**Kick-off: running humanoid robot**

Event organisers and gait researchers want a human-shaped, two-legged robot that can run on a road beside people. We plan 50 a year.

**Use**
- Jogs at 10 km/h on flat, dry tarmac, 0 to 35 °C, day or night. Take landings at three times body weight.
- Runs for 1 hour on a charge at an average of 400 W. Helpers change the battery at the roadside without tools.
- Carries 1 kg in each hand. It needn't pick anything up.
- It must see ahead, and be seen from the front in the dark.
- A person running behind it must be able to cut motor power by hand.

**Limits**
- Height at most 1,550 mm, to stand in our van. Width over the shoulders at most 400 mm. Mass at most 35 kg.
- Supply below 60 V DC at all times, so that helpers need no electrical training.
- No cable outside the arms or legs, where hands grab and branches catch.

**Must fit**
- Our motion controller commands 25 driven axes: six a leg, three in the waist, four an arm, two in the neck.
- Ordinary laced running shoes, EU 41, about 280 mm long outside.
- Our wheeled gantry, which holds the robot by two hooks from above whenever its power is off.

**Money and shop**
Aim for $35,000 a robot in parts and labour, and $15,000 of tooling for the whole series. We are a precision machine shop with an assembly bench. There is no budget for moulds or dies, and two fitters build every robot.

## Design

**What a landing asks of a leg**

At the 35 kg limit, three times body weight is 35 × 9.81 × 3 = 1,030 N on one foot. With thigh and shank of 328 and 315 mm, the thigh set 23 mm ahead of the hip and the knee bent 45°, the knee lies 133 mm off the line from hip to ankle, so it needs 137 N·m. Hips 102 mm from the midline need 1,030 × 0.102 = 105 N·m in roll. Standing on the front of the foot plate, 94 mm ahead of the ankle, takes 97 N·m.

I don't spend the whole height limit on the legs. Another 170 mm of leg would raise the knee's need to about 170 N·m.

For speed, I assume that the swinging knee folds 85° in 0.15 s. As a half sine, that peaks at 15.5 rad/s.

**One joint module, five sizes**

A single planetary stage of 5.25:1 would need a knee motor of some 26 N·m. A strain-wave set of 50:1 would hold a 4,200 rpm motor to 8.8 rad/s. Two planetary stages sit between them. The knee's 27.6:1 set turns 5 N·m into 5 × 27.6 × 0.94 = 130 N·m peak, 41 rated, at up to 16 rad/s on 48 V. That is 5% short at 35 kg, and only 7% over the need at the 31 kg I aim for, with empty hands.

All 23 limb and waist drives share this design: a frameless motor, two planetary stages, a crossed-roller output bearing, a hollow shaft and a driver board at the back. One size throughout would be simplest. But the large bought set weighs 937 g and the small one 255 g, so the eight arm drives alone would add 5.5 kg and break the mass limit.

| Size | Used at | Diameter × length, mm | Rated / peak, N·m |
|---|---|---|---|
| Large | hip roll, knee | 80 × 70 | 41 / 130 |
| Medium | hip yaw, waist yaw | 80 × 59 | 19 / 62 |
| Flat | hip pitch | 95 (foot 109) × 53 | 33 / 106 |
| Compact | ankles, waist tilt | 60 × 56 | 13 / 40 |
| Small | arms | 54 × 51 | 8 / 25 |

Motors, gears and bearings are bought. Housings, hubs and flanges are turned from 7075-T6. A pilot centres each ring gear, and two dowels take its torque: 130 / 0.075 = 1.7 kN each at the large module's peak, or 245 MPa in shear with no help from friction. Round holes would fight the pilot over position, so the housings that pass this torque have radial slots, which let each dowel float 0.15 mm each way.

**Hips and shoulders: keeping it narrow**

The hip pitch modules sit back to back on a 6 mm web. The flat size earns its place here. With 70 mm modules the hips would move out to 119 mm, and roll would need 123 N·m instead of 105.

The roll module lies fore and aft. A milled yoke drops from its front to the yaw module, and the thigh hangs below. Each shoulder's pitch module is inside the chest. Outside, it would add about 51 mm a side and make the shoulders some 455 mm wide.

**Knee on its axis, ankle by rods**

A knee driven by crank and rod would put mass higher up. Over 130° of travel, though, a parallel linkage keeps only cos 65° = 0.42 of its lever at each end. The module therefore sits on the knee axis.

The ankle is the opposite case. A flat module on the ankle's pitch axis would add 0.89 × 0.643² = 0.37 kg·m² to the straight leg about the hip, and roll would still need its own drive. Two compact modules in the calf add 0.16 and serve both axes. Each turns a 22 mm crank, whose rod reaches a ball 28 mm ahead of the ankle and 14 mm to one side. Together they give 2 × 40 × 28/22 = 102 N·m in pitch, or 51 in roll. The cranks stand 9° up in the upright stance, because the foot travels 45° down but only 25° up.

A rod carries 40 / 0.022 = 1.8 kN with its crank level, and an estimated 3.3 kN near the ends of the stroke. The longer one, 8 mm thick and 227 mm between centres, buckles at about 7.5 kN. Cross, pins, cranks and studs are 42CrMo4 steel. If both rods pull their most during a landing, the 6 mm roll pin carries 7.6 kN on two sections: 135 MPa.

**A waist that reuses the ankle**

A medium module turns the waist. Pitch and roll use the same cross, cranks and compact modules, now with balls 54 mm ahead and 49 mm aside. With drivers set to 65% of peak current, they give 128 and 116 N·m. Two large modules on the axes would match this, but would add two heavy barrels between pelvis and chest.

**Frames and skin without tooling**

At 50 a year every frame is milled from 7075-T6 billet or plate. The thigh is an open channel, about 29 × 30 mm. Knee torque alone puts about 46 MPa on its plain section. A saddle with 8 and 25 mm root radii joins it to the knee's cup.

Moulds for this many cover shapes would far exceed the tooling budget. The covers are therefore sintered in PA12, mostly with 2 mm walls, and painted. Printing also gives screw posts and fan ducts for nothing. Visor and light guides are resin prints.

**Feet and hands**

A milled plate is keyed into a printed foot form, and the shoe is laced over that. As nothing has to be picked up, the hands are fixed, half-closed prints. This saves wrist and finger drives.

**Power, heat and cables**

Thirteen lithium cells in series reach 54.6 V. Fourteen would reach 58.8 V and leave almost nothing for energy returned by braking legs. The pack holds 46.8 × 10 = 468 Wh. It slides in from the right flank onto a floating connector. Two sprung bolts hold it, and a pinch frees them.

Each hip roll and knee module has a finned housing and a 30 mm fan. I estimate 0.8 K/W at the knee with a bare aluminium cap, so 65 W of loss warms it by about 52 K. The cap can then near 87 °C on a 35 °C day and burn a hand, so a printed guard encloses it and stands 3 mm off its face. The guard's 3.5 mm slots keep fingers out and let part of the fan's air through; the loss of cooling is to be measured.

Leads run through the hollow modules. The two leg looms are 6 mm thick each and can't pass the waist module's 10 mm wire bush side by side, so they cross behind the waist in free loops.

Joint brakes would add mass to 23 modules. The gantry holds the robot when it is off, so there are none. Two M6 lifting eyes stand on the chest's top plate.

Computer, depth camera, neck servos, battery, fans, stop button and rod ends are bought.

**Building and servicing it**

The two fitters build and test modules on the bench. Pelvis and waist deck come first, then each leg from the hip outward, then waist, chest, neck, trunk covers and battery. The arms go on last, each as a finished unit bolted to its shoulder bracket. Plugs on the module leads pass keyholes in the frames, so a module can be unplugged and changed.

**Check against the brief**

- **Height:** met, 1,378 mm upright.
- **Shoulder width:** met, 353 mm with the arms at zero roll.
- **Mass:** met by estimate at 31 kg, which leaves 4 kg for the longer motors and thicker saddles; to be weighed.
- **Axes:** met, 25.
- **10 km/h:** missed on an empty pack, by my assumed knee speed: at 39 V the knee reaches 16 × 39/48 = 13 rad/s, not 15.5. Its motor needs a faster winding, then a running test.
- **Landing loads:** hip roll torque is met at 35 kg. Hip pitch can hold the force up to 106/1,030 = 0.103 m off its axis; the gait's need is still to be calculated. Ankle pitch isn't shown: 102 N·m against 97 rests on an assumed gear efficiency, with almost nothing left for ankle roll at the same moment, and nothing once both hands are loaded. The ankle motors must grow too. The knee's torque is missed at 35 kg, with 130 N·m against 137. At the estimated 31 kg it needs 122, too close to call met, and 1 kg in each hand uses up the rest. At 35 kg those loads raise the need to 137 × 37/35 = 145 N·m. The large module's motor stack, at hip roll too, must grow from 21 to 26 mm, wound for some 5,100 rpm at 48 V: 5 × 26/21 × 27.6 × 0.94 = 161 N·m. That lengthens the module by 5 mm, so the hip caps, knee caps and knee guards must move out, and its gears, dowels and driver must be worked out again. Strength is to be tested.
- **One hour at 400 W:** met by calculation for a new, warm pack, 1.17 h; at 0 °C to be tested. Below 400/468 = 85% of its capacity, a worn pack must be replaced and a cold one warmed.
- **Below 60 V:** the charged pack meets it at 54.6 V; the rail under hard braking is to be tested. Once the stop timer opens its switch, the pack can't absorb that energy, so the power board needs a voltage clamp.
- **Battery change without tools:** met, once the right arm is swung forward and, having no brake, held out of the pack's way.
- **1 kg a hand:** met with bent arms: the load takes at most 9.81 × 0.262 = 2.6 N·m of the elbow's 7.8 rated. Straight out, load and arm need about 8.2 N·m against 7.8 rated, so that pose is for short times only.
- **Shoes and gantry:** the 280 mm shoe is met. The two eyes are rated 70 kg each; our gantry's hooks must still be measured against their 14 mm opening.
- **Seeing and being seen:** camera and two front lights are fitted; range is to be tested.
- **Stop from behind:** met for all 25 drives by a 40 mm button behind the neck, with a delay that tests must set. Without brakes, the robot collapses when its power goes. So that it doesn't fall at a runner's feet, the button orders a crouch to a halt and starts a safety timer on the power board. The timer then cuts all motors, the neck's included, even if the computer hangs.
- **Cables:** met on arms and legs; the loops behind the waist are exposed to the same snags, and need a flexible cover.
- **0 to 35 °C:** to be tested. The ankle drivers' transistors may pass 100 °C and need gap pads and aluminium caps like the knee's, and the vents rule out rain.
- **Cost and tooling:** not costed. Part prices and bench hours must show whether $35,000, $15,000 and two fitters suffice for 50 a year. Shared modules, bought gear sets, milled frames and printed covers serve the aim.

Two more weak spots remain. The thigh saddle is estimated near 300 MPa in a running stance, so it gets the first strain gauges. Pulsating from zero, 7075-T6 lasts only below about 250 MPa, and a cracked thigh throws the robot down among runners: the saddle must be thicker, by an amount still to be worked out. The knee covers clear the cup by only 0.2 mm, so they must widen too, and the leg gets heavier. About one gear set in a hundred may still bind on its dowels, so the slots' 0.04 mm side play must be recalculated.

I have yet to put the longer motors, the thicker saddles, the wider knee covers and the other changes named above into the model that follows, and every one of them holds up its release.

design.py (build123d, millimetres) builds the pieces and their assembly, and ends with product, the parts list, where each made piece names the folder of its shop programs. Its other words: bodies: what moves as one, the first standing still; joins: how the copies of a body hold; joints: a tree, each at 0 in the pose drawn; stops: copies that meet at the end of a range; loops: pins that close a linkage; couples: gears, screws, belts and cables; springs: their two ends; order: each copy with the way it comes from, and how far; show: about six seconds of the product at work; yearly: how many are made in a year; spec: the ratings, loads, sizes and flows of such a product; drives: what moves each axis; tools: tool points with their payload; balances: it walks, flies, swims or balances; harnesses: wires and cables with their ends, holds and runs, cut to length. Part 1 of 5:

FILE: design.py
"""Each link is drawn upright about its own joint: X forward, Y outward on the left limb, Z up."""

import math
from bisect import bisect
from collections import defaultdict
from dataclasses import dataclass, replace
from functools import cache
from itertools import accumulate

from build123d import *


# ---------------------------------------------------------------- Skeleton
HIP_HEIGHT = 657
HIP_Y = 102  # pitch and roll axes cross here
THIGH_X = 23  # yaw axis and knee lie ahead of the hip
THIGH, SHANK = 328, 315
WAIST_Z = 140  # waist cross above the hips; the chest's origin
SHOULDER_X, SHOULDER_Y, SHOULDER_Z = -8, 145, 275
UPPER_ARM, FOREARM = 210, 188
NECK_Z = 352  # the head's origin

# Degrees from the upright stance: range, and the stride as (left, right). The controller keeps the limbs off the trunk.
RANGE = {"hip pitch": (-65, 120), "hip roll": (-30, 40), "hip yaw": (-30, 40), "knee": (0, 130),
         "ankle pitch": (-45, 25), "ankle roll": (-15, 15),
         "waist yaw": (-60, 60), "waist pitch": (-20, 20), "waist roll": (-20, 20),
         "shoulder pitch": (-80, 160), "shoulder roll": (-10, 120), "arm yaw": (-90, 90), "elbow": (0, 130),
         "neck yaw": (-60, 60), "neck pitch": (-25, 25)}
STRIDE = {"hip pitch": (-24, 40), "hip roll": (1, 2), "hip yaw": (-5, 6), "knee": (37, 34), "ankle pitch": (-4, 19),
          "shoulder pitch": (-12, -40), "shoulder roll": (10, 12), "arm yaw": (-4, 0), "elbow": (127, 117)}
PELVIS_SWING = 8
LEFT, RIGHT = 1, -1
HAND_OF = {LEFT: "Left", RIGHT: "Right"}

# ---------------------------------------------------------------- Skin
WALL = 2  # printed covers
SEAM = 0.4  # between covers of one link
INLAY = 1.2  # panels that are bonded into a recess
BOND = 0.1  # panels that hide screws or the camera lie on tape that peels off; their join is named glue

# Rows: z, back, front, inner side, outer side, fullness (2 is an ellipse) or (front, back).
HEAD_ROWS = [(6, -41, 45, -42, 42, 2.1), (16, -42, 50, -42, 42, 2.1), (38, -47, 53, -46, 46, 2.3), (68, -57, 54, -53, 53, (2.6, 2.2)),
             (98, -61, 54, -56, 56, (2.8, 2.2)), (118, -55, 56, -54, 54, (2.8, 2.2)), (133, -42, 57, -46, 46, (2.7, 2.2)),
             (143, -23, 48, -32, 32, 2.3), (148, -4, 30, -16, 16, 2.1), (149, 6, 19, -6, 6, 2)]
HEAD_WALL = 2.5
HEAD_RIM = [(-70, 19), (70, 5), (70, -10), (-70, -10)]  # the rim falls toward the chin
VISOR = [(0, 13), (20, 18), (35, 38), (45, 68), (48, 98), (43, 122), (26, 133), (0, 135)]  # half outline: y, z
EAR_AT, EAR_SIZE, EAR_LEAN = (-9, 78), (27, 40), 12
BROW_LIGHT_Z, BROW_LIGHT = 109, (60, 6)
SENSOR_RING_Z, SENSOR_RING = 76, (42, 48)  # a raised rim round the camera's window
COLLAR_R, COLLAR_FOOT, COLLAR_TOP = 40, -41, 26

CHEST_ROWS = [(13, -57, 73, -74, 74, 3.2), (28, -66, 80, -87, 87, 3.3), (58, -71, 83, -95, 95, 3.5), (90, -73, 84, -98, 98, 3.6),
              (180, -75, 85, -98, 98, 3.6), (208, -76, 89, -98, 98, (3.3, 3.6)), (240, -76, 84, -97, 97, (3, 3.6)),
              (275, -72, 70, -96, 96, (2.8, 3.4)), (300, -63, 56, -93, 93, 2.8), (315, -54, 49, -85, 85, 2.5),
              (324, -47, 45, -60, 60, 2.2), (331, -44, 44, -45, 45, 2)]
SHOULDER_BOSS_D, SHOULDER_BOSS_Y = 86, 98
FLANK = [(-32, 262), (30, 262, 20), (57, 232, 30), (57, 72, 25), (72, 0), (-100, 0), (-100, 66), (-32, 74, 15)]
BREAST_SLOT = [(-66, 206), (0, 187), (66, 206), (0, 197)]  # ends, lower lip and upper lip: y, z
BREAST_SLITS = (3, (37, 216), (58, 219))  # width, and the ends of the left one: y, z
BREAST_LIGHT_Z, BREAST_LIGHT = 283, (84, 6)

PELVIS_ROWS = [(-59, -14, 14, -60, 60, 4), (-52, -31, 31, -66, 66, 4), (-38, -47, 47, -72, 72, 4), (-18, -57, 57, -78, 78, 4.5),
               (5, -60, 60, -80, 80, 4.5), (62, -59, 60, -80, 80, 4.5), (70, -59, 59, -77, 77, 4.3), (98, -54, 57, -57, 57, 3.6)]
PELVIS_ARCH = [(19, -70), (23, 12, 60), (46, 53, 30), (90, 71), (90, -70)]  # y, z
PELVIS_RIM, HIP_PANEL_Z, HIP_PANEL_SCREW = 5, (0, 69), (36, 30)  # a panel lines each arch; its screws, x and y
HIP_BARREL_D, HIP_DRUM_D, HIP_CAP_X = 88, 95, -50

# The thigh's rows run from the knee over the yaw seam to the top of the tongue.
THIGH_ROWS = [(-335, 0, 38, -33, 29, 3), (-308, -4, 40, -42, 36, 3.2), (-280, -11, 46, -43, 37.5, (3, 4.2)), (-240, -23, 49, -42, 39, (2.7, 3.2)),
              (-180, -43, 50, -43, 43, (2.5, 2.6)), (-120, -45, 47, -43, 43, 2.5), (-50, -44, 42, -42, 42, 2.7), (0, -40, 40, -41, 41, 3.4),
              (20, -30, 37, -35, 35, 3.4), (34, -10, 32, -22, 22, 3), (41, 8, 25, -7, 7, 2.4)]
THIGH_SEAM_Z, THIGH_SPLIT_X = -113, 7
KNEE_D, KNEE_DISC_D, KNEE_INNER, KNEE_CAP_Y, KNEE_OUTER = 88, 74, -49, -30, 49
KNEE_GUARD_GAP, KNEE_GUARD_SCREW = 3, (2.5, 73)  # the guard's distance from the hot cap's face; its screws and their circle
SHANK_ROWS = [(-308, -14, 37, -24, 24, 3), (-280, -16, 41, -27, 27, (3.9, 3)), (-240, -24, 44, -30, 30, (3.9, 3)), (-200, -36, 48, -37, 37, (4.2, 3.5)),
              (-146, -43, 51, -42, 42, (4.5, 3.9)), (-95, -44, 52, -42, 43, (3.9, 3.8)), (-48, -36, 53, -42, 46, (3, 3.6)),
              (-10, -24, 54, -37, 40, 2.6), (8, -10, 55, -27, 27, 2.3), (17, 10, 53, -16, 16, 2)]
SHANK_SPLIT_X = 16
KNEE_CROOK = [(-24, -30), (-38, -53), (-60, -53), (-60, -30)]
SHANK_HEM = [(-40, -278), (-14, -289), (0, -310, 9), (18, -287, 10), (60, -278), (60, -330), (-40, -330)]

ARM_ROWS = [(-212, -22, 17, -28, 27, 3.2), (-182, -26, 20, -30, 30, 3.4), (-155, -28, 26, -30, 30, 2.9), (-105, -31, 31, -31, 31, 2.4),
            (-60, -33, 31, -31, 31, 2.4), (-30, -42, 31, -31, 31, 2.8), (-4, -44, 28, -29, 29, 3.2)]
ARM_HEAD_D, ARM_HEAD_X, ARM_SEAM_Z, ARM_SPLIT_X = 63, -47, -49, 3
# The cowl's rows run outward from the chest: y, back, front, bottom, top, fullness.
COWL_ROWS = [(-46, -42, 42, -42, 42, 2), (-34, -40, 41, -39, 40, 2.2), (-15, -30, 38, -35, 35, 2.6), (5, -16, 34, -32, 31, 3),
             (20, -6, 28, -24, 23, 3), (30, 4, 19, -10, 9, 2.4)]
ELBOW_D, ELBOW_DISC_D, ELBOW_INNER, ELBOW_CAP_Y, ELBOW_OUTER = 60, 42, -34, -21, 37.5
FOREARM_ROWS = [(-187, -18, 18, -17, 17, 2.2), (-150, -21, 19, -19, 20, 2.3), (-100, -26, 22, -23, 24, 2.5), (-58, -31, 23, -25, 31, 2.8),
                (-34, -34, 16, -25, 35, 3.4), (-10, -37, 4, -21, 28.5, 2.9), (6, -37, -10, -12, 12, 2.2)]
FOREARM_SPLIT_Y = -2
ELBOW_CROOK = [(6, 0), (6, -28), (23, -57), (60, -57), (60, 0)]  # room for the folded arm: x, z

# The hand hangs from the wrist with its palm inward.
PALM_ROWS = [(-84, -18, 32, -1, 15, 3), (-74, -24, 38, -7, 20, 3.2), (-50, -26, 38, -14, 22, 3), (-26, -24, 29, -17, 20, 2.6),
             (-9, -18, 19, -16, 16, 2.2), (0, -18, 18, -17, 17, 2.2)]
FINGER_D, THUMB_D = 15, 17
FINGERS = [(-17, 0.82), (-1, 0.96), (15, 1), (31, 0.94)]  # x, and length against the middle finger's
KNUCKLE, FINGER_CURL = (9, -74), [(0, 0), (-13, -30), (-36, -31), (-46, -14)]  # y, z
THUMB = [(20, -6, -28), (41, -12, -58), (48, -19, -83), (50, -26, -102)]

# Shoe and foot form run from heel to toe: x, right side, left side, bottom, top, fullness.
SOLE_ROWS = [(-87, -10, 10, -70, -56, 2.4), (-80, -27, 27, -80, -46, 3), (-60, -40, 40, -89, -37, 4), (-30, -43, 43, -91, -42, 5), (20, -41, 41, -86, -48, 5),
             (80, -51, 51, -94, -53, 5), (125, -51, 51, -86, -49, 5), (165, -39, 39, -62, -34, 4), (186, -21, 21, -38, -20, 3), (193, -7, 7, -26, -17, 2.4)]
UPPER_ROWS = [(-70, -8, 8, -48, -26, 2.2), (-62, -23, 23, -54, 4, 2.6), (-48, -33, 33, -60, 28, 3.2), (-10, -38, 38, -66, 32, 3.4), (42, -39, 39, -70, 31, 2.7),
              (75, -45, 45, -72, 10, 2.6), (115, -47, 47, -68, -7, 2.8), (155, -40, 40, -54, -10, 2.8), (180, -23, 23, -34, -9, 2.4), (189, -7, 7, -24, -13, 2)]
SHOE_COLLAR = [(-66, 40), (-48, 22), (-24, -6, 22), (16, 4, 30), (50, 22), (58, 40)]
FOOTBED = [(-90, -46), (60, -56, 200), (125, -54, 80), (170, -34), (200, -12), (200, 60), (-90, 60)]  # x, z
LACES = [(60, 20), (72, 12), (84, 4), (96, -2), (108, -6)]  # x, z

# Covers stand on posts, screwed to the frame; their halves are tied by tapping screws in wells.
POST_D, WELL_D, PILOT_D, POST_FLOOR, TIE_FLOOR = 9, 6.2, 2.3, 2, 2.5
PELVIS_SPLIT_X, CHEST_SPLIT_X, COWL_SPLIT_X = 4, SHOULDER_X, -4
PELVIS_TIES = [(-56, 76), (56, 76)]  # y, z on the split
TONGUE_TIES = [(35, -103), (-35, -103), (34, -62)]
THIGH_TIES = [(35, -188), (-35, -188), (32, -226), (-33, -226), (30, -256), (-32, -256)]
CALF_TIES = [(-32, -60), (-34.5, -123), (31.5, -192), (-30, -192)]
ARM_TIES = [(-23, -112), (-22, -150)]
COWL_TIES = [(-41, 33), (-41.3, -21.5)]  # the lower one stands between the bracket and the arm's sweep
TONGUE_WINDOW = [(19, 60), (19, -22), (-55, -52), (-55, 60)]  # shows the roll barrel
GROIN = [(-60, -99), (-41, -91), (12, -58), (12, 0), (-60, 0)]  # the thigh is open toward the pelvis: y, z
TONGUE_OVAL = ((0, -12), (21, 33))
ARM_SWEEP = [(-33, 0), (-46, -70), (90, -70), (90, 88), (-16, 28)]  # y, z
WAIST_OPENING = ((-52, 66), (-62, 62), 16)
LATCH, LATCH_Z, GAUGE_Z, PACK_BUTTON = (26, 20), (128, 204), 171, (7, 157)  # the button's diameter and height
SKIRT_BUTTON, SKIRT_HOLE, HAND_PLATE = ((-36, 38), 10), ((22, 40), 5), ((6, -45), (22, 30))
VENT, SCORE = 3.5, 0.6  # width of air slots, depth of scored lines
BACK_VENTS, FAN_VENTS, CALF_VENTS = (17, range(107, 138, 6)), (11, range(-10, 11, 5)), (14, range(-214, -197, 8))  # half length and heights
KNEE_VENTS = ((-24, 0), range(15, 70, 11))  # under the barrel: span, degrees toward the back

# ---------------------------------------------------------------- Screws
# Machine screws and plain nuts go on with medium thread locker.
PITCH = {2: 0.4, 2.5: 0.45, 3: 0.5, 4: 0.7, 5: 0.8, 6: 1}
CLEARANCE = {2: 2.2, 2.5: 2.7, 3: 3.2, 4: 4.3, 5: 5.3}  # ISO 273, fine
CAP_HEAD = {2: 3.8, 2.5: 4.5, 3: 5.5, 4: 7, 5: 8.5, 6: 10}  # ISO 4762
SUNK_HEAD = 2.24  # diameters; ISO 10642
KEY = {2: 1.5, 2.5: 2, 3: 2.5, 4: 3, 5: 4, 6: 5}
LENGTHS = (5, 6, 8, 10, 12, 14, 16, 18, 20, 25, 30, 35, 40, 45, 50)
LEAD_IN, BELL_MOUTH = 0.3, 0.7
SLIP, PRESS, PIN_FIT = 0.04, 0.06, 0.02  # on diameter


# ---------------------------------------------------------------- Joint modules
@dataclass(frozen=True)
class Module:
    """A hollow joint module: Z runs from its open back to its output flange, and the cable notch lies at +X."""
    name: str
    family: str  # modules of one family share gears, bearing housing, flange and driver
    d: float
    pcd: float  # of tie and mounting screws
    screw: float
    ties: tuple
    mounts: tuple
    ears: tuple  # of the driver board
    bay: float  # room for plugs behind the board
    stator: tuple  # outside, air gap, rotor bore
    stack: float
    winding: float  # length over the end turns
    shield: float  # wall between motor and gears
    rotor_bearing: tuple  # bore, outside, width
    gears: tuple  # sun, ring, length
    faces: tuple  # tooth width of the first and the output stage
    bearing: tuple  # crossed rollers: bore, outside, width
    flange_d: float
    out_pcd: float
    out_screw: float
    outs: tuple
    tube: float
    magnet: tuple  # the output encoder's ring: outside, thickness
    torque: tuple  # motor: rated, peak, N m
    rpm: float
    grams: tuple  # stator, rotor, gear set, crossed rollers
    dowels: tuple = (105, 255)  # take the housing's torque, at the ring gear and at the link
    foot: tuple = ()  # mounting flange at the back: diameter, screw circle, thickness
    nose: float = 1  # height of the front pilot
    fins: tuple = ()  # where the cooling grooves in the housing start

    board = property(lambda m: m.bay + BOARD)
    motor = property(lambda m: m.board + ENCODER_GAP)
    stack_z = property(lambda m: m.motor + (m.winding - m.stack) / 2)
    hub_z = property(lambda m: m.motor + MAGNET)
    web = property(lambda m: m.motor + m.magnet[1] + MAGNET_GAP)
    boss = property(lambda m: m.web + HUB_WEB + 1)
    face = property(lambda m: m.motor + m.winding + 0.5 + m.shield)
    first_stage = property(lambda m: (m.face + SUN_COLLAR, m.face + SUN_COLLAR + m.faces[0]))
    output_stage = property(lambda m: (m.first_stage[1] + STAGE_GAP, m.first_stage[1] + STAGE_GAP + m.faces[1]))
    bearing_z = property(lambda m: m.face + m.gears[2])
    front = property(lambda m: m.bearing_z + m.bearing[2] + LIP)
    length = property(lambda m: m.front + FLANGE - LIP)
    gear_pilot = property(lambda m: m.pcd - 2 * m.screw - 0.5)
    pilot = property(lambda m: m.flange_d + 6)
    out_pilot = property(lambda m: m.tube + 3)
    mount_pcd = property(lambda m: m.foot[1] if m.foot else m.pcd)
    phases = property(lambda m: ring_of((m.stator[0] + m.stator[1]) / 2, PHASE_ANGLES))
    bridge = property(lambda m: (both(GAP_PAD[0] / 2), [m.phases[1][1] + y for y in both(GAP_PAD[1] / 2)]))  # the driver's power stage
    sensor_pins = property(lambda m: ring_of((m.stator[0] + m.stator[1]) / 2, SENSOR_ANGLES))
    key = property(lambda m: ring_of(m.stator[0] - STATOR_KEY[0] + 2 * STATOR_KEY[1], [m.ears[0] + KEY_ANGLE]))
    shoulders = property(lambda m: [(m.bearing[0] + m.bearing[1] + way * m.bearing[2]) / 2 for way in (-1, 1)])
    tube_bore = property(lambda m: m.tube - 2 * TUBE_WALL)
    ratio = property(lambda m: (1 + m.gears[1] / m.gears[0]) ** 2)  # two like planetary stages


BOARD, ENCODER_GAP, MAGNET, HUB_WEB, HUB_WALL, STATOR_RIM, AIR_GAP = 1.6, 2, 1.5, 3, 1.5, 1.2, 0.6
LIP, FLANGE, SPIGOT, TUBE_WALL, DOWEL = 1.5, 3, 1.5, 0.4, 3.5
EAR, NOTCH, PHASE_PIN, PHASE_ANGLES, THREAD_DEPTH = 6, 14, 1.2, (-26, -40, -54), 7.5
SENSOR_PIN, SENSOR_ANGLES = 0.6, (-7, -14)  # of the thermistor in the winding
STATOR_KEY, KEY_ANGLE = (4.4, 0.9, 4), -18  # a half-round rib clocks the stator's pins to the driver: diameter, height, length
NIP, RELIEF = 0.15, 0.3  # the clamps of the output bearing stand clear of their stops, and of its other ring
SEAT_DOWEL, FOOT_DOWELS = (8, 3), (10, 220)  # length, and how far it stands into the housing
DOWEL_FLOAT = 0.15  # each way along a slot
WIRE_BUSH, CLIP = (6, 0.5), (2.5, 0.3)  # length, wall
SOCKET_PEGS = (1.7, 3.3, 7.5)  # Nano-Fit header: holes, distance from its mouth, spacing
SUN_COLLAR, STAGE_GAP, GEAR_PLAY, MAGNET_GAP = 0.6, 1.9, 0.2, 0.4
FIN_GROOVE = (2, 2.5)  # width, depth
GAP_PAD, BRIDGE_ROOM = (26, 19, 1.5), 2.4  # a boss of the link stands this far from the driver, and squeezes the pad onto its transistors
EFFICIENCY = 0.94

# At peak torque the output stages, module 0.5, bear 455 MPa at the root and 1230 on the flank in the large module, 445 and 1160 in the flat one.
# The output encoders' rings give their sensors 50 to 100 mT all round the turn.
KNEE_MODULE = Module("Large", "Leg", 80, 75, 3, tuple(range(0, 360, 60)), tuple(range(30, 360, 60)), (60, 240), 7.4, (70, 51, 40), 21, 28, 1.5,
                     (15, 24, 5), (16, 68, 18), (3, 10), (50, 66, 8), 56, 38, 5, (45, 135, 225, 315), 12, (19, 3.5), (1.6, 5), 4200, (310, 127, 420, 80),
                     fins=tuple(range(17, 33, 4)))
YAW_MODULE = replace(KNEE_MODULE, name="Medium", stack=10, winding=17, torque=(0.75, 2.4), rpm=4800, grams=(180, 70, 420, 80), fins=())
HIP_MODULE = replace(YAW_MODULE, name="Flat", family="Hip", d=95, pcd=90, bay=2.4, stator=(85, 63, 51), stack=11, winding=19, gears=(19, 76, 15), faces=(3, 7),
                     mounts=tuple(range(-205, 95, 50)), torque=(1.4, 4.5), rpm=4400, grams=(275, 95, 440, 80), foot=(109, 102, 5))
ARM_MODULE = Module("Small", "Arm", 54, 49.5, 2.5, (0, 90, 180, 270), (45, 135, 225, 315), (90, 270), 6.4, (45, 32, 24), 13, 20, 1.5,
                    (10, 15, 4), (10.5, 42, 11), (2, 4), (30, 41, 5), 34, 21, 4, (60, 180, 300), 7, (14, 2.5), (0.33, 1.05), 4800, (82, 38, 115, 20), dowels=(157.5, 202.5))
ANKLE_MODULE = replace(YAW_MODULE, name="Compact", family="Ankle", d=60, pcd=55.5, screw=2.5, bay=6.4, stator=(50, 36, 28), stack=15, winding=22,
                       rotor_bearing=(10, 15, 4), gears=(12, 48, 11), faces=(2, 4.5), bearing=(34, 50, 8), flange_d=40, out_pcd=24, out_screw=4, tube=7,
                       magnet=ARM_MODULE.magnet, torque=(0.54, 1.7), rpm=4800, grams=(115, 50, 160, 55), nose=3)
STATIC_RATING = {66: 9.8, 50: 7, 41: 2}  # kN, by the output bearing's diameter
HIP_CLOCK = -90  # both hip pitch drivers have their power stage at the bottom, and their feed at the top
LID = 1

# ---------------------------------------------------------------- Frame
CUTTER = 4.2  # radius of milled inside corners
PELVIS_WEB, PELVIS_R, PELVIS_POST_X, PELVIS_POST_Y, PELVIS_POST_Z, CABLE_SLOT = 3, 55, (32, 54), 16, 18, (-28, 11)
DECK_Z, DECK_SCREW = (48, 54), (48, 11)
LOOM_D, LOOM_SLOT, LOOM_WINDOW = 6, 13, ((-50, -30), (-16, 16), 4)  # the legs' looms pass the pelvis cover and the deck behind the waist module
BRIDGE_X, BRIDGE_Y, BRIDGE_TOP, BRIDGE_SCREW, BRIDGE_TIE = (-51, -48), (25, 15), 94, (-44, 20), (5, 88)
HIP_FLANGE_X = 43  # output face of the roll module
HIP_PLATE, HIP_PLATE_R, HIP_RIB, HIP_RING = 5.5, 31, (25.5, 18), 8
TONGUE, TONGUE_Y, YAW_FLANGE_Z, YOKE_FOOT = 12, 26, -112, 7
TONGUE_RIB = (11, -50, 5)  # runs out on the foot at x, and on the tongue at z; thickness
TONGUE_WINDOW_Z, TONGUE_TIE, BACK_TIE = (-53, -63), (5, (-27, -93)), ((51, 61), 112)  # holes for cable ties: y, z
HIP_TIE, CALF_TIE = -29, (29, -63)
THIGH_DISC, THIGH_BEAM_X, THIGH_BEAM_Y, THIGH_BEAM_END, BEAM_WALL = 6, (0, 29), (-6, 24), -286, 4
THIGH_WINDOW = (22, (13, -17))  # passes a plug
KNEE_RING_Y, KNEE_PLATE_Y, KNEE_NOTCH = (26, 32), (32.4, 41.5), 24
KNEE_CUP_D, KNEE_CUP_Y, KNEE_PLATE_D, KNEE_GROOVE = (80.6, 83.6), 4, 68, 6
KNEE_SADDLE_Y, KNEE_SADDLE_TOP = (-11, 20), -278  # under the beam the cup runs on as far as the module's fins
KNEE_SADDLE_ARC, KNEE_SADDLE_ROOTS = (0, 135), (8, 25)  # degrees up from the front; radii behind and ahead of the beam
CALF_X, CALF_SEAT, CALF_D, CALF_MODULE_Z = (-13, 24.5), 5, 68, (-92, -154)  # the block that holds the ankle modules
CALF_NECK_Z, CALF_SPINE_Y = (-47, -60), 37.5
SHIN_HALF, SHIN_TOP, FORK_DEPTH = 9, -214, 22
CROSS, PITCH_PIN, ROLL_PIN, LUG, BUSH_WALL = (17.9, 15), 10, 6, (10, 16), 1  # the cross has 0.1 of end play between its bushes
ROLL_LUG, LUG_HALF, LUG_ROOT = (10, 18), 7.5, 6.5  # the last is the radius at their roots
BUSH_FIT, BUSHES = 0.04, {PITCH_PIN: (18, 7), ROLL_PIN: (12, 8)}  # ISO 3547: flange, length
ROLL_PRESS, ROLL_NOSE = 0.03, (0.8, 1.5)
PIN_EYES = (1.6, 4, 2)  # two holes turn the pitch pin into line: diameter, spacing, depth
CRANK, CRANK_T, CRANK_HUB, CRANK_HUB_D, ROD_D, ROD_THREAD, ANKLE_ROD_D = 22, 9.5, 4, 41, 6, 16, 8
CRANK_ARM = (22, 19, 14)  # a round boss: diameter, centre, and its flat beside the screws
CRANK_LAND = (9, 1.3)  # under the ball, so that the eye can tilt: diameter, height
STUD_HEAD, STUD_FIT, STUD_THREAD = (8.5, 1.5), 0.01, (-1, 6)  # the thread starts inside the ball's outer face and ends beyond it
BALL_D, BALL_W, BALL_SCREW, EYE, ROD_END, ROD_END_THREAD = 12.7, 9, 6, (20, 6.75), 30, 12  # ISO 12240-4, series K
STUD = 6.5  # half the ball's width and a spacer
NUTS = {"Lock nut": (6, 10, 3), "Stud nut": (6, 10, 5.2), "Foot nut": (5, 8, 7.1)}  # thread, across flats, height
FOOT_BOLT, FOOT_NUT_FLANGE = (50, 9.5, 10, 4.5), (11.8, 1)  # ISO 7379: shoulder, thread, head's diameter and height
ANKLE_BALL, WAIST_BALL = (28, 14, 0), (54, 49, -21)  # from the cross
FOOT_Z, FOOT_X, FOOT_Y, FOOT_POCKET, INSTEP_X = (-33, -27), (-38, 94), 20, 4, (52, 88)
FOOT_SCREWS, INSERT = [(x, y) for x in (-28, 52, 84) for y in (-14, 14)], (4, 5, 8)  # thread, outside, length
CHEEK_Y, CLEVIS_PLAY, SADDLE_Z, KEEL_X = 25.5, 0.1, -14, (-34, 84)
PLATFORM, PLATFORM_D, PLATFORM_BAR = 5, 54, 12
WAIST_WALL_X, WAIST_MODULE, WAIST_TOP_X = (-22, -14), (31, 47.5), 22
WAIST_KEEL_Y, WAIST_KEEL_Z = 20, (15, 30)
WAIST_SCREWS = [(x, y) for x in (-3, 16) for y in (-44, 44)]
CAGE_X, CAGE_Y, CAGE_PLATE = (-32, 55), 78, 5
FLOOR_Z, SHELF_Z, TOP_Z, TOP_X = (85, 91), (230, 236), (305, 311), (-22, 6)
BATTERY_X, BATTERY_Y, CAGE_SCREW_X = (-19, 43), (-88, 62), (-16, 12, 40)
RUNNER_X, SILL, RUNNER, PACK_PLAY = ((-12, -8), (32, 36)), 3.5, 5.5, 0.2
HOOK, LATCH_STROKE, LATCH_PLAY = 3, 3.5, 0.3  # the pack at 30 g puts 12 MPa on the two hooks
LATCH_ARM, LATCH_HEAD = (12, 4), (-70, 12)  # the arm's width and thickness; the head's back, and its length from the window's edge
LATCH_SPRING = dict(wire=0.6, outer=6, active_coils=8, free_length=19, fitted_length=14)  # 4.5 N, and 8 N when pinched
BUFFER, BUFFER_Z = (15, 18, 16.3), (106, 218)  # diameter, free length, length as drawn
GROMMET = (7, 10, 1.5)  # neck, flange, the flange's thickness
BACK_PLATE, BACK_PLATE_Y, BACK_SCREW_Y, BACK_POST_Y = 2, 65, 52, 70
SHOULDER_FRONT_X, SHOULDER_PLATE_X, SHOULDER_ARM_Y, HUB_D, CABLE_GROOVE = 9, (15.5, 20.5), (-46, -35), 33, 6
ARM_RING, ARM_FLANGE_Z, ARM_YOKE_Y = 5, -48, 24
ELBOW_RING_Y, ELBOW_PLATE_Y, ARM_BEAM, ARM_RIB_Y = (21, 26), (26.4, 31.2), 10.5, 4
FOREARM_BAR_X, FOREARM_BAR_Y, FOREARM_JOG_Z, TANG = (-10, 3), (-2, 5), (-41, -33), 26
FOREARM_NECK_X = (-20, 4)
FOREARM_SCREW_Z, HAND_SCREW_Z = (-92, -160), (-9, -20)

# ---------------------------------------------------------------- Neck and electrics
SERVO_X, SERVO_Y, SERVO_H, HORN = (-12, 28), 12, 28, (18, 3, 12)  # horn: diameter, height, screw circle
SERVO_HOLES = [(x, y) for x in (-9, 24) for y in (-9, 9)]
NECK_BASE_Z, NECK_PLATE_Y, HEAD_ARM = (-37, -32.5), (-19, -15), 5.5
MAST_X, MAST_Y, MAST_Z, MAST_WALL = (-14, 14), 23, (48, 116), 4
CAMERA, CAMERA_Z, CAMERA_SCREW_Z, LENS_Y, LENS_D = (22, 60, 22), 80, 15, 12, 11
LAMP = (4, 30, 8)
EYE_BOLT_Y, EYE_BOLT_Z, EYE_RING, EYE_POST_D = 67, 331, (14, 5), 13
EYE_THREAD, EYE_STUD = (6, 13), (8.5, 4.6, 2)  # diameter, depth; length, root, relief
COLLAR_SCREW_Y = 47
STOP_X, STOP_Z, STOP_POD_D, STOP_HEAD_D, STOP_D = -80, 334, 42, 40, 16
FAN, LEG_FAN = (40, 10, 32), (30, 10, 24)  # side, height, screw spacing
FAN_SOCKET = (14, -3)  # its mouth on the leg driver
COMPUTER, COMPUTER_Z, COMPUTER_HOLES = (24, 96, 54), 122, (88, 46)
POWER_BOARD, POWER_BOARD_Z, POWER_HOLES, STANDOFF = (116, 64), 194, (108, 56), 4
SWITCH_AT, SWITCH_PAD = (22, 7), (34, 28, 2)  # the rail's transistors lie under the power board, and give their heat to the back plate
DOCK, DOCK_NOSE, DOCK_FLOAT = (30, 14, 40), (20, 8, 16), 0.5
BUSES = ("LLEG", "RLEG", "WAIST", "LARM", "RARM")  # CAN


# ================================================================ Features
X, Y, Z = Vector(1, 0, 0), Vector(0, 1, 0), Vector(0, 0, 1)
CUT, KEEP = Mode.SUBTRACT, Mode.INTERSECT
FAR = 500


def across(axis, at):
    """The sketch plane square to an axis; its coordinates are the two other axes, in the order x, y, z."""
    return {"x": Plane.YZ.offset(at), "y": Plane.XZ.offset(-at), "z": Plane.XY.offset(at)}[axis]


def polygon(corners, grow=0):
    """A sketch through corners (u, v) or (u, v, radius)."""
    with BuildSketch() as sketch:
        with BuildLine():
            Polyline(*[c[:2] for c in corners], close=True)
        make_face()
        for u, v, radius in (c for c in corners if len(c) > 2):
            fillet(sketch.vertices().sort_by_distance((u, v, 0))[0], radius)
        if grow:
            offset(amount=grow, kind=Kind.INTERSECTION)
    face = sketch.face()
    return face if face.normal_at().Z > 0 else -face


def oblong(u, v, radius=0):
    """A rectangle over the spans u and v."""
    size = abs(u[1] - u[0]), abs(v[1] - v[0])
    with BuildSketch() as sketch:
        with Locations((sum(u) / 2, sum(v) / 2)):
            RectangleRounded(*size, radius) if radius else Rectangle(*size)
    return sketch.sketch


def discs(d, *centres):
    with BuildSketch() as sketch:
        with Locations(*(centres or [(0, 0)])):
            Circle(d / 2)
    return sketch.sketch


def oval(at, radii, lean=0, grow=0):
    with BuildSketch() as sketch:
        with Locations(at):
            Ellipse(radii[0] + grow, radii[1] + grow, rotation=lean)
    return sketch.sketch


def slots(width, *lines):
    """Round-ended slots, each from one centre to the other."""
    with BuildSketch() as sketch:
        for a, b in lines:
            with Locations(((a[0] + b[0]) / 2, (a[1] + b[1]) / 2)):
                SlotCenterToCenter(math.dist(a, b), width, rotation=math.degrees(math.atan2(b[1] - a[1], b[0] - a[0])))
    return sketch.sketch


def blend(radius, *shapes):
    """One outline from several, with a cutter's radius in its inside corners."""
    with BuildSketch() as sketch:
        for shape in shapes:
            add(shape)
        face = sketch.face()
        hollow = [v for v in sketch.vertices() if sum(face.is_inside(Vector(v) + Vector(*p)) for p in ring_of(0.4, range(5, 360, 10))) > 18]
        if hollow and radius:
            fillet(hollow, radius)
    return sketch.sketch


def both(half):
    return -half, half


def ring_of(pcd, angles):
    return [(pcd / 2 * math.cos(math.radians(a)), pcd / 2 * math.sin(math.radians(a))) for a in angles]


def pad(axis, span, sketch, mode=Mode.ADD, at=Location()):
    """Extrudes a sketch over a span along an axis."""
    way = (at * Pos({"x": X, "y": Y, "z": Z}[axis])).position - at.position
    return extrude(at * (across(axis, min(span)) * sketch), abs(span[1] - span[0]), dir=way, mode=mode)


def turned(profile, mode=Mode.ADD, at=Location()):
    """Revolves a profile of (diameter, z) or (diameter, z, radius) about Z."""
    return revolve(at * (Plane.XZ * polygon([(d / 2, *rest) for d, *rest in profile])), Axis.Z.located(at), mode=mode)


def seat(at, axis, x_way=None, side=LEFT):
    """A place whose Z points along axis; on the right side, its mirror image."""
    flip = lambda v: Vector(Vector(v).X, side * Vector(v).Y, Vector(v).Z)
    x_way = x_way or (Y if abs(Vector(axis).X) > 0.9 else X)
    return Location(Plane(flip(at), flip(x_way), flip(axis)))


def handed(part, side):
    return part if side == LEFT else mirror(part, Plane.XZ)


def main_solid(builder):
    """Drops the offcuts that trimming leaves."""
    return builder.solids().sort_by(SortBy.VOLUME)[-1]


def section(u0, u1, v0, v1, front, back):
    """A rounded outline over two spans, with a fullness for each half."""
    u, v, edges = (u0 + u1) / 2, (v0 + v1) / 2, []
    for deep, power in ((u1 - u, front), (u0 - u, back)):
        turns = [k * math.pi / 400 for k in range(401)]
        fine = [Vector(u + deep * (math.sin(t) ** (2 / power) if 0 < k < 400 else 0), v + (v1 - v) * math.copysign(abs(math.cos(t)) ** (2 / power), math.cos(t)))
                for k, t in enumerate(turns)]
        run = [0, *accumulate((b - a).length for a, b in zip(fine, fine[1:]))]
        spots = [(bisect(run, s := run[-1] * k / 12) - 1, s) for k in range(1, 12)]
        points = [fine[0], *(fine[i] + (fine[i + 1] - fine[i]) * ((s - run[i]) / (run[i + 1] - run[i])) for i, s in spots), fine[-1]]
        ways = [Vector(math.copysign(run[-1] / 12, way * deep), 0) for way in (1, -1)]
        edges.append(Edge.make_spline(points, ways, parameters=list(range(13)), scale=False))
    return Wire(edges)


def even(rows, count=22):
    """Rows at even steps, on curves that pass through the given ones and never overshoot them."""
    steps = [math.hypot(b[0] - a[0], max(abs(v - u) for u, v in zip(a[1:5], b[1:5]))) for a, b in zip(rows, rows[1:])]
    rates = [[(v - u) / h for u, v in zip(a, b)] for a, b, h in zip(rows, rows[1:], steps)]
    slopes = [rates[0], *([2 * p * q / (p + q) if p * q > 0 else 0 for p, q in zip(a, b)] for a, b in zip(rates, rates[1:])), rates[-1]]
    for i in range(count):
        s, k = i * sum(steps) / (count - 1), 0
        while k < len(steps) - 1 and s > steps[k]:
            s, k = s - steps[k], k + 1
        t, h = s / steps[k], steps[k]
        yield [(1 + 2 * t) * (1 - t) ** 2 * a + t * (1 - t) ** 2 * h * p + t * t * (3 - 2 * t) * b + t * t * (t - 1) * h * q
               for a, b, p, q in zip(rows[k], rows[k + 1], slopes[k], slopes[k + 1])]


@cache
def lofted(rows, wall, axis):
    rows = list(even([(*r[:5], *(r[5] if isinstance(r[5], tuple) else (r[5], r[5]))) for r in rows]))
    wires = []
    for k, row in enumerate(rows):
        a, b = rows[max(k - 1, 0)], rows[min(k + 1, len(rows) - 1)]
        spans = [row[i] + wall * math.hypot(1, (b[i] - a[i]) / (b[0] - a[0])) * (1 if i % 2 else -1) for i in range(1, 5)]
        past = 0.5 * bool(wall) * ((k == len(rows) - 1) - (k == 0))
        if min(spans[1] - spans[0], spans[3] - spans[2]) > 4:
            wires.append(across(axis, row[0] + past) * section(*spans, *row[5:]))
    return Solid.make_loft(wires)


def body(rows, wall=0, axis="z"):
    """A smooth solid through rows; with wall, the room inside it, which runs out at open ends and stops short of domed ones."""
    return lofted(tuple(rows), wall, axis)


def spots(centres, z=0, at=Location(), flip=False):
    """Places for holes and screws on a plane; Z points out of each hole's mouth."""
    return [at * Pos(x, y, z) * Rot(180 * flip, 0, 0) for x, y in centres]


def bore(places, d, depth, above=0, mode=CUT):
    with Locations(*[place * Pos(0, 0, above) for place in places]):
        Cylinder(d / 2, depth + above, align=(Align.CENTER, Align.CENTER, Align.MAX), mode=mode)


def tapped(places, d, depth):
    """Blind tapped holes, drilled two pitches deeper."""
    bore(places, d - PITCH[d], depth + 2 * PITCH[d])
    bore(places, d, depth)


def countersunk(places, d, depth):
    bore(places, CLEARANCE[d], depth)
    with Locations(*places):
        Cone(d / 2, SUNK_HEAD * d / 2, (SUNK_HEAD - 1) * d / 2, align=(Align.CENTER, Align.CENTER, Align.MAX), mode=CUT)


def grid(size):
    return [(x, y) for x in both(size[0] / 2) for y in both(size[1] / 2)]


def sleeve(inside, outside, span, mode=Mode.ADD, at=Location()):
    turned([(inside, span[0]), (outside, span[0]), (outside, span[1]), (inside, span[1])], mode, at)


# ================================================================ Skin: each form is the outside, or with wall the room inside
ON_X, ON_Y = seat((0, 0, 0), X), seat((0, 0, 0), Y)


def drum(d, span, wall, edge=0):
    """The profile of a barrel, or of the room in it; edge rounds its first end."""
    low, high = span[0] + wall, span[1] - wall
    return [(0, low), (d - 2 * wall, low, edge - wall) if edge > wall else (d - 2 * wall, low), (d - 2 * wall, high), (0, high)]


@cache
def chest_form(wall=0):
    with BuildPart() as form:
        add(body(CHEST_ROWS, wall))
        turned(drum(SHOULDER_BOSS_D, both(SHOULDER_BOSS_Y), wall), at=seat((SHOULDER_X, 0, SHOULDER_Z), Y))
        if wall:
            pad("z", (0, CHEST_ROWS[0][0] + wall), discs(FAR), CUT)
    return form.part


@cache
def pelvis_form(wall=0):
    with BuildPart() as form:
        add(body(PELVIS_ROWS, wall))
        for side in HAND_OF:
            pad("x", both(FAR), polygon([(side * y, *rest) for y, *rest in PELVIS_ARCH], wall), CUT)
        if wall:
            pad("z", (PELVIS_ROWS[0][0] + wall, PELVIS_ROWS[-1][0] - wall), discs(FAR), KEEP)
    return form.part


def visor_outline(grow=0):
    middle = (VISOR[0][1] + VISOR[-1][1]) / 2
    points = [Vector(y, z) + Vector(y, z - middle).normalized() * grow for y, z in VISOR + [(-y, z) for y, z in VISOR[-2:0:-1]]]
    with BuildSketch() as sketch:
        with BuildLine():
            Spline(*points, periodic=True)
        make_face()
    return sketch.sketch


def digit(points, d):
    """A finger: tapering bones between round knuckles."""
    points = [Vector(p) for p in points]
    for k, (a, b) in enumerate(zip(points, points[1:])):
        add(Solid.make_cone((d - 0.8 - 0.6 * k) / 2, (d - 1.4 - 0.6 * k) / 2, (b - a).length, Plane(a, z_dir=b - a)))
    for k, point in enumerate(points):
        with Locations(point):
            Sphere((d - 0.6 * k) / 2, rotation=(0, 90, 0))


def ties(x, centres):
    return [seat((x, y, z), -X) for y, z in centres]


def raised(places, by):
    return [place * Pos(0, 0, by) for place in places]


def hollow(form, posts=(), seam_ties=(), wall=WALL, reach=70):
    """A cover from its form: the room is left out, but for posts and tie bosses, and these are bored from outside."""
    with BuildPart() as room:
        add(form(wall))
        if posts:
            bore(posts, POST_D, 0, reach)
        if seam_ties:
            bore(seam_ties, POST_D, reach, reach)
    with BuildPart() as shell:
        add(form(0))
        add(room.part, mode=CUT)
        if posts or seam_ties:
            bore(raised(posts, POST_FLOOR) + raised(seam_ties, TIE_FLOOR), WELL_D, 0, reach)
            bore([*posts, *seam_ties], 3.4, 0, TIE_FLOOR)
        if seam_ties:
            bore(seam_ties, PILOT_D, 8)
    return shell.part


def cut_from(shell, axis, span):
    """The part of a cover that lies in a span along an axis."""
    with BuildPart() as part:
        add(shell)
        pad(axis, span, oblong(both(FAR), both(FAR)), KEEP)
    return main_solid(part)


def barrelled(rows, d, span, z):
    """A limb's form with a joint's barrel at its end; the barrel is open at both sides."""
    def form(wall):
        with BuildPart() as limb:
            add(body(rows, wall))
            pad("y", (span[0] - wall, span[1] + wall), discs(d - 2 * wall, (0, z)))
        return limb.part
    return form


# ================================================================ Joint modules
def head_room(m):
    return m.screw + 0.1


def scallops(m, angles, span, at=Location()):
    """Recesses for screw heads, open to the rim."""
    pad("z", span, slots(CAP_HEAD[m.screw] + 0.5, *zip(ring_of(m.pcd, angles), ring_of(m.d + 1, angles))), CUT, at)


def dowel_holes(places, m):
    bore(places, m.screw + PIN_FIT, SEAT_DOWEL[1] + 1)


def dowel_slots(m):
    """Width and ends of two radial slots: the pilot alone centres, and the dowels take the torque on their flanks."""
    return m.screw + SLIP, *zip(*(ring_of(m.pcd + 2 * way, m.dowels) for way in both(DOWEL_FLOAT)))


def gear_slot_span(m):
    return m.face + 1, m.face - SEAT_DOWEL[1]


def make_motor_housing(m):
    stator, seat_d, c = m.stator[0] + SLIP, m.rotor_bearing[1] + SLIP, LEAD_IN
    shoulder, floor, boss = m.stack_z + m.stack, m.face - m.shield, m.boss
    back = [(m.foot[0], 0), (m.foot[0], m.foot[2]), (m.d, m.foot[2])] if m.foot else [(m.d, 0)]
    with BuildPart() as housing:
        turned([(stator, c), (stator + 2 * c, 0), *back, (m.d, m.face + 1), (m.gear_pilot + 2 * c, m.face + 1), (m.gear_pilot, m.face + 1 - c), (m.gear_pilot, m.face),
                (seat_d + 2 * c, m.face), (seat_d, m.face - c), (seat_d, boss + 1), (seat_d - 2, boss + 1), (seat_d - 2, boss), (seat_d + 4, boss), (seat_d + 4, floor),
                (stator - 2 * STATOR_RIM, floor), (stator - 2 * STATOR_RIM, shoulder), (stator, shoulder)])
        pad("z", (0, m.board), slots(EAR + 0.6, *zip(ring_of(stator - EAR, m.ears), ring_of(m.d, m.ears))), CUT)
        pad("z", (0, m.stack_z + STATOR_KEY[2] + 0.5), discs(STATOR_KEY[0] + SLIP, *m.key), CUT)
        for z in m.fins:
            sleeve(m.d - 2 * FIN_GROOVE[1], m.d + 1, (z, z + FIN_GROOVE[0]), CUT)
        if m.foot:  # a flat under the waist deck
            pad("z", (0, m.foot[2]), oblong((m.d / 2 + 0.2, FAR), both(FAR)), CUT, Rot(0, 0, -HIP_CLOCK))
            bore(spots(ring_of(m.mount_pcd, m.mounts), m.foot[2]), CLEARANCE[m.screw], m.foot[2])
            bore(spots(ring_of(m.mount_pcd, FOOT_DOWELS), m.foot[2]), m.screw + PIN_FIT, m.foot[2])
        else:
            pad("z", (0, m.bay), oblong((stator / 4, m.d), both(NOTCH / 2)), CUT)
            tapped(spots(ring_of(m.pcd, m.mounts), flip=True), m.screw, THREAD_DEPTH)
            dowel_holes(spots(ring_of(m.pcd, m.dowels), flip=True), m)
        tapped(spots(ring_of(m.pcd, m.ears), m.board, flip=True), 2, 5.5)
        tapped(spots(ring_of(m.pcd, m.ties), m.face + 1), m.screw, THREAD_DEPTH)
        pad("z", gear_slot_span(m), slots(*dowel_slots(m)), CUT)
    return housing.part


def make_bearing_housing(m):
    """Clamps the output bearing's outer ring against the ring gear."""
    back, clamp, seat_d, lip, c = m.bearing_z - 1 + NIP, m.front - LIP, m.bearing[1] + SLIP, m.flange_d + 3, LEAD_IN
    with BuildPart() as housing:
        turned([(seat_d, back + c), (seat_d + 2 * c, back), (m.d, back), (m.d, m.front), (m.pilot - SLIP, m.front), (m.pilot - SLIP, m.front + m.nose - c),
                (m.pilot - SLIP - 2 * c, m.front + m.nose), (lip, m.front + m.nose), (lip, clamp + RELIEF), (m.shoulders[1], clamp + RELIEF), (m.shoulders[1], clamp), (seat_d, clamp)])
        bore(spots(ring_of(m.pcd, m.ties), m.front), CLEARANCE[m.screw], m.front - back)
        scallops(m, m.ties, (m.front - head_room(m), m.front))
        if m.foot:  # no torque passes here, so it clears the dowels
            bore(spots(ring_of(m.pcd, m.dowels), m.front), CLEARANCE[m.screw], m.front - back)
        else:
            pad("z", (back, m.front), slots(*dowel_slots(m)), CUT)
            bore(spots(ring_of(m.pcd, m.mounts), m.front), m.screw, m.front - back)
    return housing.part


def make_output_flange(m):
    """Clamps the output bearing's inner ring on the planet carrier. A flared lip hides the cable tube's end from the wires."""
    under, top, c, pilot, tube_end = m.length - FLANGE, m.length + SPIGOT, LEAD_IN, m.bearing[0] - SLIP, tube_span(m)[1]
    back = under - SPIGOT + NIP
    with BuildPart() as flange:
        turned([(m.tube + SLIP, back), (pilot - 2 * c, back), (pilot, back + c), (pilot, under), (m.shoulders[0], under), (m.shoulders[0], under + RELIEF), (m.flange_d, under + RELIEF),
                (m.flange_d, m.length), (m.out_pilot - SLIP, m.length), (m.out_pilot - SLIP, top - c), (m.out_pilot - SLIP - 2 * c, top),
                (m.tube_bore + 2 * BELL_MOUTH, top), (m.tube_bore, top - BELL_MOUTH), (m.tube_bore, tube_end), (m.tube + SLIP, tube_end)])
        bore(spots(ring_of(m.out_pcd, m.outs), m.length), CLEARANCE[m.out_screw], FLANGE + SPIGOT)
        bore(spots(ring_of(m.out_pcd, [0]), m.length), DOWEL, FLANGE + SPIGOT)
    return flange.part


def knurl(m):
    """Smaller than the bearings' bore, which it passes on its way to the rotor hub."""
    return m.rotor_bearing[0] - 0.5


def encoder_ring(m, rotor):
    """Bore and outside. The small rotor ring has its poles outside its sensor, on a steel hub: 0.3 mT of them reach the output's sensor."""
    return (m.stator[2] - 2, rotor_track(m) + 5 * (m is ARM_MODULE)) if rotor else (m.tube, m.magnet[0])


def rotor_track(m):
    """The circle on which the rotor's sensor reads a rim of the poles."""
    return m.stator[2] + 4


def make_rotor_hub(m):
    outside, shaft, stop, c = m.stator[2] - SLIP, knurl(m) - PRESS, m.stack_z + m.stack + 2, LEAD_IN
    inside, lip, back = m.stator[2] - 2 * HUB_WALL, encoder_ring(m, True)[0], m.hub_z - 1
    with BuildPart() as hub:
        turned([(shaft, m.web), (lip - 3, m.web), (lip - 3, back), (lip, back), (lip, m.hub_z), (outside - 2 * c, m.hub_z), (outside, m.hub_z + c), (outside, stop),
                (m.stator[2] + 3, stop), (m.stator[2] + 3, stop + 1), (inside, stop + 1), (inside, m.web + HUB_WEB), (shaft + 2 * c, m.web + HUB_WEB), (shaft, m.web + HUB_WEB - c)])
    return hub.part


def tube_span(m):
    return m.motor, m.length - 1

def make_cable_tube(m):
    """Turns with the output, keeps the wires off the sun shaft and brings the output angle back to the driver."""
    with BuildPart() as tube:
        sleeve(m.tube_bore, m.tube, tube_span(m))
    return tube.part


def make_wire_bush(m):
    """Stands still in the driver and reaches into the cable tube: it steadies the tube's free end and keeps the wires off its edge."""
    (length, wall), outside = WIRE_BUSH, m.tube - 1 + SLIP
    inside = m.tube - 1 - 2 * wall
    with BuildPart() as bush:
        turned([(inside, -wall, wall), (inside + 5, -wall), (inside + 5, 0), (outside, 0), (outside, length - wall), (inside, length - wall)])
    return bush.part


def make_module_lid(m=ARM_MODULE):
    with BuildPart() as lid:
        pad("z", (-LID, 0), discs(m.d + 2))
        bore(spots(ring_of(m.pcd, m.mounts[::2])), CLEARANCE[m.screw], LID)
    return lid.part


def driver_place(m):
    """The driver's parts face the module's back."""
    return Pos(0, 0, m.board) * Rot(180, 0, 0)


def driver_sockets(m):
    """In the module's frame: the mouth of the bus socket J1 and the way it faces, and the pads J2 of the lead to the next module.

    The hip driver takes the whole leg's feed, so its J1 is solder pads too."""
    return {"Arm": ((1, 11.5), 0, (-17, 0)), "Ankle": ((-6, 3), 0, (0, 18.3)), "Leg": ((-4, 18), 0, (-24, 0)), "Hip": ((-9, 17), 90, (-26, 0))}[m.family]


def lead_d(m):
    return 3 if m is ARM_MODULE else 4


def lead_hold(m):
    """Where the lead is held on the driver, between its pads and its way out."""
    x, y = driver_sockets(m)[2]
    return Pos(x + (9 if m is ARM_MODULE else 12), 0.85 * y, m.bay - lead_d(m) / 2 - CLIP[1])


def make_lead_clip(m):
    (length, wall), d = CLIP, lead_d(m)
    with BuildPart() as clip:
        pad("x", both(length / 2), blend(0, discs(d + 2 * wall - SLIP), oblong(both(length / 2), (0, d / 2 + wall))) - discs(d))
        pad("x", both(length / 2), oblong(both(wall / 2), (-d, 0)), CUT)
    return clip.part


def make_driver(m):
    on_board = lambda points: [(x, -y) for x, y in points]
    with BuildPart() as board:
        ears = Rot(0, 0, -m.ears[0]) * oblong(both(m.d / 2 - 0.2), both(EAR / 2), 1)
        pad("z", (0, BOARD), blend(0.5, discs(m.stator[0] - 1), ears))
        bore(spots([(0, 0)], BOARD), m.tube - 1, BOARD)
        bore(spots(on_board(ring_of(m.pcd, m.ears)), BOARD), CLEARANCE[2], BOARD)
        bore(spots(on_board(m.phases), BOARD), PHASE_PIN + 0.2, BOARD)
        bore(spots(on_board(m.sensor_pins), BOARD), SENSOR_PIN + 0.2, BOARD)
        if m is ARM_MODULE:
            (x, y), (d, behind, apart) = driver_sockets(m)[0], SOCKET_PEGS
            bore(spots(on_board([(x - behind, y + v) for v in both(apart / 2)]), BOARD), d, BOARD)
    return board.part


def make_stator(m):
    outside, inside, _ = m.stator
    coil = inside + 2.6, outside - 2 * STATOR_RIM - 1.5
    with BuildPart() as stator:
        turned([(coil[0], m.motor), (coil[1], m.motor), (coil[1], m.stack_z), (outside, m.stack_z), (outside, m.stack_z + m.stack), (coil[1], m.stack_z + m.stack),
                (coil[1], m.motor + m.winding), (coil[0], m.motor + m.winding), (coil[0], m.stack_z + m.stack), (inside, m.stack_z + m.stack),
                (inside, m.stack_z), (coil[0], m.stack_z)])
        pad("z", (m.bay - 0.8, m.motor), discs(PHASE_PIN, *m.phases))
        pad("z", (m.bay - 0.8, m.motor), discs(SENSOR_PIN, *m.sensor_pins))
        pad("z", (m.stack_z, m.stack_z + STATOR_KEY[2]), discs(STATOR_KEY[0], *m.key))
    return stator.part


def make_rotor(m):
    with BuildPart() as rotor:
        sleeve(m.stator[2], m.stator[1] - 2 * AIR_GAP, (m.stack_z - 2, m.stack_z + m.stack + 2))
    return rotor.part


def make_rotor_bearing(m, outer):
    """The outer or inner rings of two ball bearings, with the spacers that they are matched to."""
    inside, outside, width = m.rotor_bearing
    ring, back = (outside - inside) / 3, m.web + HUB_WEB
    fit, free, relief, start = (outside, outside - ring, outside - 0.4, back + 2) if outer else (inside, inside + ring, inside + 0.4, back)
    with BuildPart() as rings:
        turned([(free, start), (fit, start), (fit, back + 2 + width), (relief, back + 2 + width), (relief, m.face - width), (fit, m.face - width), (fit, m.face), (free, m.face)])
    return rings.part


def make_sun(m):
    # The hard, straight knurl on its end cuts into the rotor hub; it is drawn smooth
    shaft, web, (collar, top) = m.rotor_bearing[0], m.web + HUB_WEB, m.first_stage
    with BuildPart() as sun:
        turned([(m.tube + 0.6, m.web), (knurl(m), m.web), (knurl(m), web + RELIEF), (shaft, web + 2 * RELIEF), (shaft, m.face), (shaft + 1.4, m.face), (shaft + 1.4, collar),
                (m.gears[0], collar), (m.gears[0], top), (m.tube + 0.6, top)])
    return sun.part


def make_ring_gear(m):
    """Comes with two dowels, which stand into the housings on both sides."""
    top, thrust, teeth = m.bearing_z, m.rotor_bearing[1] - 1.5, m.output_stage[1] + GEAR_PLAY
    with BuildPart() as ring:
        turned([(thrust, m.face), (m.gear_pilot - SLIP, m.face), (m.gear_pilot - SLIP, m.face + 1), (m.d, m.face + 1), (m.d, top - 1), (m.bearing[1] - SLIP, top - 1),
                (m.bearing[1] - SLIP, top), (m.shoulders[1], top), (m.shoulders[1], teeth), (m.gears[1], teeth), (m.gears[1], m.face + 0.5), (thrust, m.face + 0.5)])
        bore(spots(ring_of(m.pcd, m.ties), top), CLEARANCE[m.screw], m.gears[2])
        pad("z", (m.face + 1 - SEAT_DOWEL[1], top - 1 + SEAT_DOWEL[1]), discs(m.screw, *ring_of(m.pcd, m.dowels)))
    return ring.part


def make_carrier(m):
    """Both stages' planets, drawn without teeth, the first carrier with the second sun, and the output carrier with its dowel."""
    (sun, ring, _), (low, high) = m.gears, m.output_stage
    top, plate = m.length - FLANGE - SPIGOT, (m.first_stage[1] + GEAR_PLAY, low - GEAR_PLAY)
    planets = ring_of((sun + ring) / 2, [a + 180 / len(m.outs) for a in m.outs])
    with BuildPart() as carrier:
        turned([(m.tube + 0.6, plate[0]), (ring - 6, plate[0]), (ring - 6, plate[1]), (sun - 1, plate[1]), (sun - 1, high), (m.shoulders[0], high),
                (m.shoulders[0], m.bearing_z), (m.bearing[0], m.bearing_z), (m.bearing[0], top), (m.tube + SLIP, top), (m.tube + SLIP, high), (m.tube + 0.6, high - 1)])
        pad("z", (m.first_stage[0], high), discs((ring - sun) / 2 - 0.4, *planets))
        bore(spots(ring_of(m.out_pcd, m.outs), top), m.out_screw, top - low)
        pad("z", (top, m.length + 3), discs(DOWEL - PIN_FIT, (m.out_pcd / 2, 0)))
    return carrier.part


def make_output_bearing(m, outer):
    """A ring of the crossed-roller bearing; the rollers are a ridge on the inner one."""
    inside, outside, width = m.bearing
    pitch, low, mid, h = (inside + outside) / 2, m.bearing_z, m.bearing_z + width / 2, width / 4
    with BuildPart() as ring:
        fit, edge = (outside, pitch + 0.5) if outer else (inside, pitch - 0.5)
        turned([(fit, low), (edge, low), (edge, mid - h), (edge + 2 * h + 0.6 * (not outer), mid), (edge, mid + h), (edge, low + width), (fit, low + width)])
    return ring.part


def make_encoder_ring(m, rotor):
    inside, outside = encoder_ring(m, rotor)
    with BuildPart() as ring:
        sleeve(inside + SLIP, outside, (0, MAGNET if rotor else m.magnet[1]))
    return ring.part


def make_gap_pad(size):
    with BuildPart() as sheet:
        pad("z", (0, size[2]), oblong(both(size[0] / 2), both(size[1] / 2), 2))
    return sheet.part


def make_dowel(d):
    with BuildPart() as dowel:
        pad("z", (0, SEAT_DOWEL[0]), discs(d))
    return dowel.part


def front_screws(m, at, plate):
    return spots(ring_of(m.pcd, m.mounts), m.front + plate - head_room(m), at)


def back_screws(m, at, plate):
    return spots(ring_of(m.pcd, m.mounts), head_room(m) - plate, at, flip=True)


def output_screws(m, at, plate):
    return spots(ring_of(m.out_pcd, m.outs), m.length + plate, at)


def front_seat(m, at, plate, rimmed=False):
    """In a link: the bore for a module's front pilot, and its screw and dowel holes."""
    pad("z", (m.front, m.front + plate), discs(m.pilot), CUT, at)
    if rimmed:
        bore(front_screws(m, at, plate), CAP_HEAD[m.screw] + 0.4, 0, head_room(m))
    else:
        scallops(m, m.mounts, (m.front + plate - head_room(m), m.front + plate), at)
    bore(front_screws(m, at, plate), CLEARANCE[m.screw], plate - head_room(m))
    bore(spots(ring_of(m.pcd, m.dowels), m.front + plate, at), m.screw - PIN_FIT, plate)


def spigot(m, at, within=None):
    """In a link: a rim that centres a module's back; it is broken off where a cutter has no room beside it."""
    rim = discs(m.stator[0] - SLIP) - discs(m.stator[0] - 3)
    pad("z", (0, 1), rim & within if within else rim, at=at)


def heat_boss(m, at):
    """In a link: a boss that reaches into a module's back, and takes the driver's heat through a gap pad."""
    pad("z", (0, m.bay - BRIDGE_ROOM), oblong(*m.bridge, 2), at=at)


def bay_room(m, d):
    """A round opening behind a driver, but for a tongue under its power stage."""
    with BuildSketch() as room:
        Circle(d / 2)
        add(oblong(m.bridge[0], (-FAR, m.bridge[1][1]), 2), mode=CUT)
        fillet(room.vertices().group_by(Axis.Y)[0], 6.5)
    return room.sketch


def back_seat(m, at, plate, window, sunk=True):
    """In a link: the screw and dowel holes for a module's back, and a window on its plugs."""
    pad("z", (-plate, 0), window, CUT, at)
    if sunk:
        scallops(m, m.mounts, (-plate, head_room(m) - plate), at)
    bore(spots(ring_of(m.pcd, m.mounts), 0, at), CLEARANCE[m.screw], plate)
    bore(spots(ring_of(m.pcd, m.dowels), 0, at), m.screw - PIN_FIT, plate)


def output_seat(m, at, plate, flush=True):
    """In a link: pilot bore, dowel hole and screw holes for a module's flange."""
    pad("z", (m.length, m.length + plate), discs(m.out_pilot), CUT, at)
    pad("z", (m.length, m.length + (plate if flush and plate < 8 else DOWEL)), discs(DOWEL, (m.out_pcd / 2, 0)), CUT, at)
    if flush:
        countersunk(output_screws(m, at, plate), m.out_screw, plate)
    else:
        bore(output_screws(m, at, plate), CLEARANCE[m.out_screw], plate)


def keyhole(m, at, plate, angle):
    """Widens a link's pilot bore, so that the plug on the module's lead passes."""
    pad("z", (m.length, m.length + plate), slots(0.7 * m.tube, ((0, 0), *ring_of(2 * m.tube - 2, [angle]))), CUT, at)


# ================================================================ Frame
def leaning(angle):
    """Upward, leaning forward by angle."""
    return Z.rotate(Axis.Y, angle)


# Where each module lies in the link that carries its housing, and in the link that is bolted to its flange.
HIP_PITCH_AT = seat((0, PELVIS_WEB, 0), Y, leaning(HIP_CLOCK))
HIP_PITCH_OUT = seat((0, PELVIS_WEB - HIP_Y, 0), Y, X)
HIP_ROLL_AT = seat((HIP_FLANGE_X - KNEE_MODULE.length, 0, 0), X, -Y)
HIP_ROLL_OUT = seat(HIP_ROLL_AT.position, X, Z)
HIP_YAW_AT = seat((0, 0, YAW_FLANGE_Z - YAW_MODULE.length), Z, X)
HIP_YAW_OUT = seat(HIP_YAW_AT.position + X * THIGH_X, Z, -X)
KNEE_AT = seat((0, KNEE_RING_Y[0] - KNEE_MODULE.front, -THIGH), Y, leaning(KNEE_NOTCH))
KNEE_OUT = seat(KNEE_AT.position + Z * THIGH, Y, Z)
CALF_AT = [seat((CALF_X[1] - CALF_SEAT - ANKLE_MODULE.front, 0, z), X, Y.rotate(Axis.X, turn)) for z, turn in zip(CALF_MODULE_Z, (-60, 60))]
WAIST_YAW_AT = seat((0, 0, DECK_Z[1]), Z, -X)
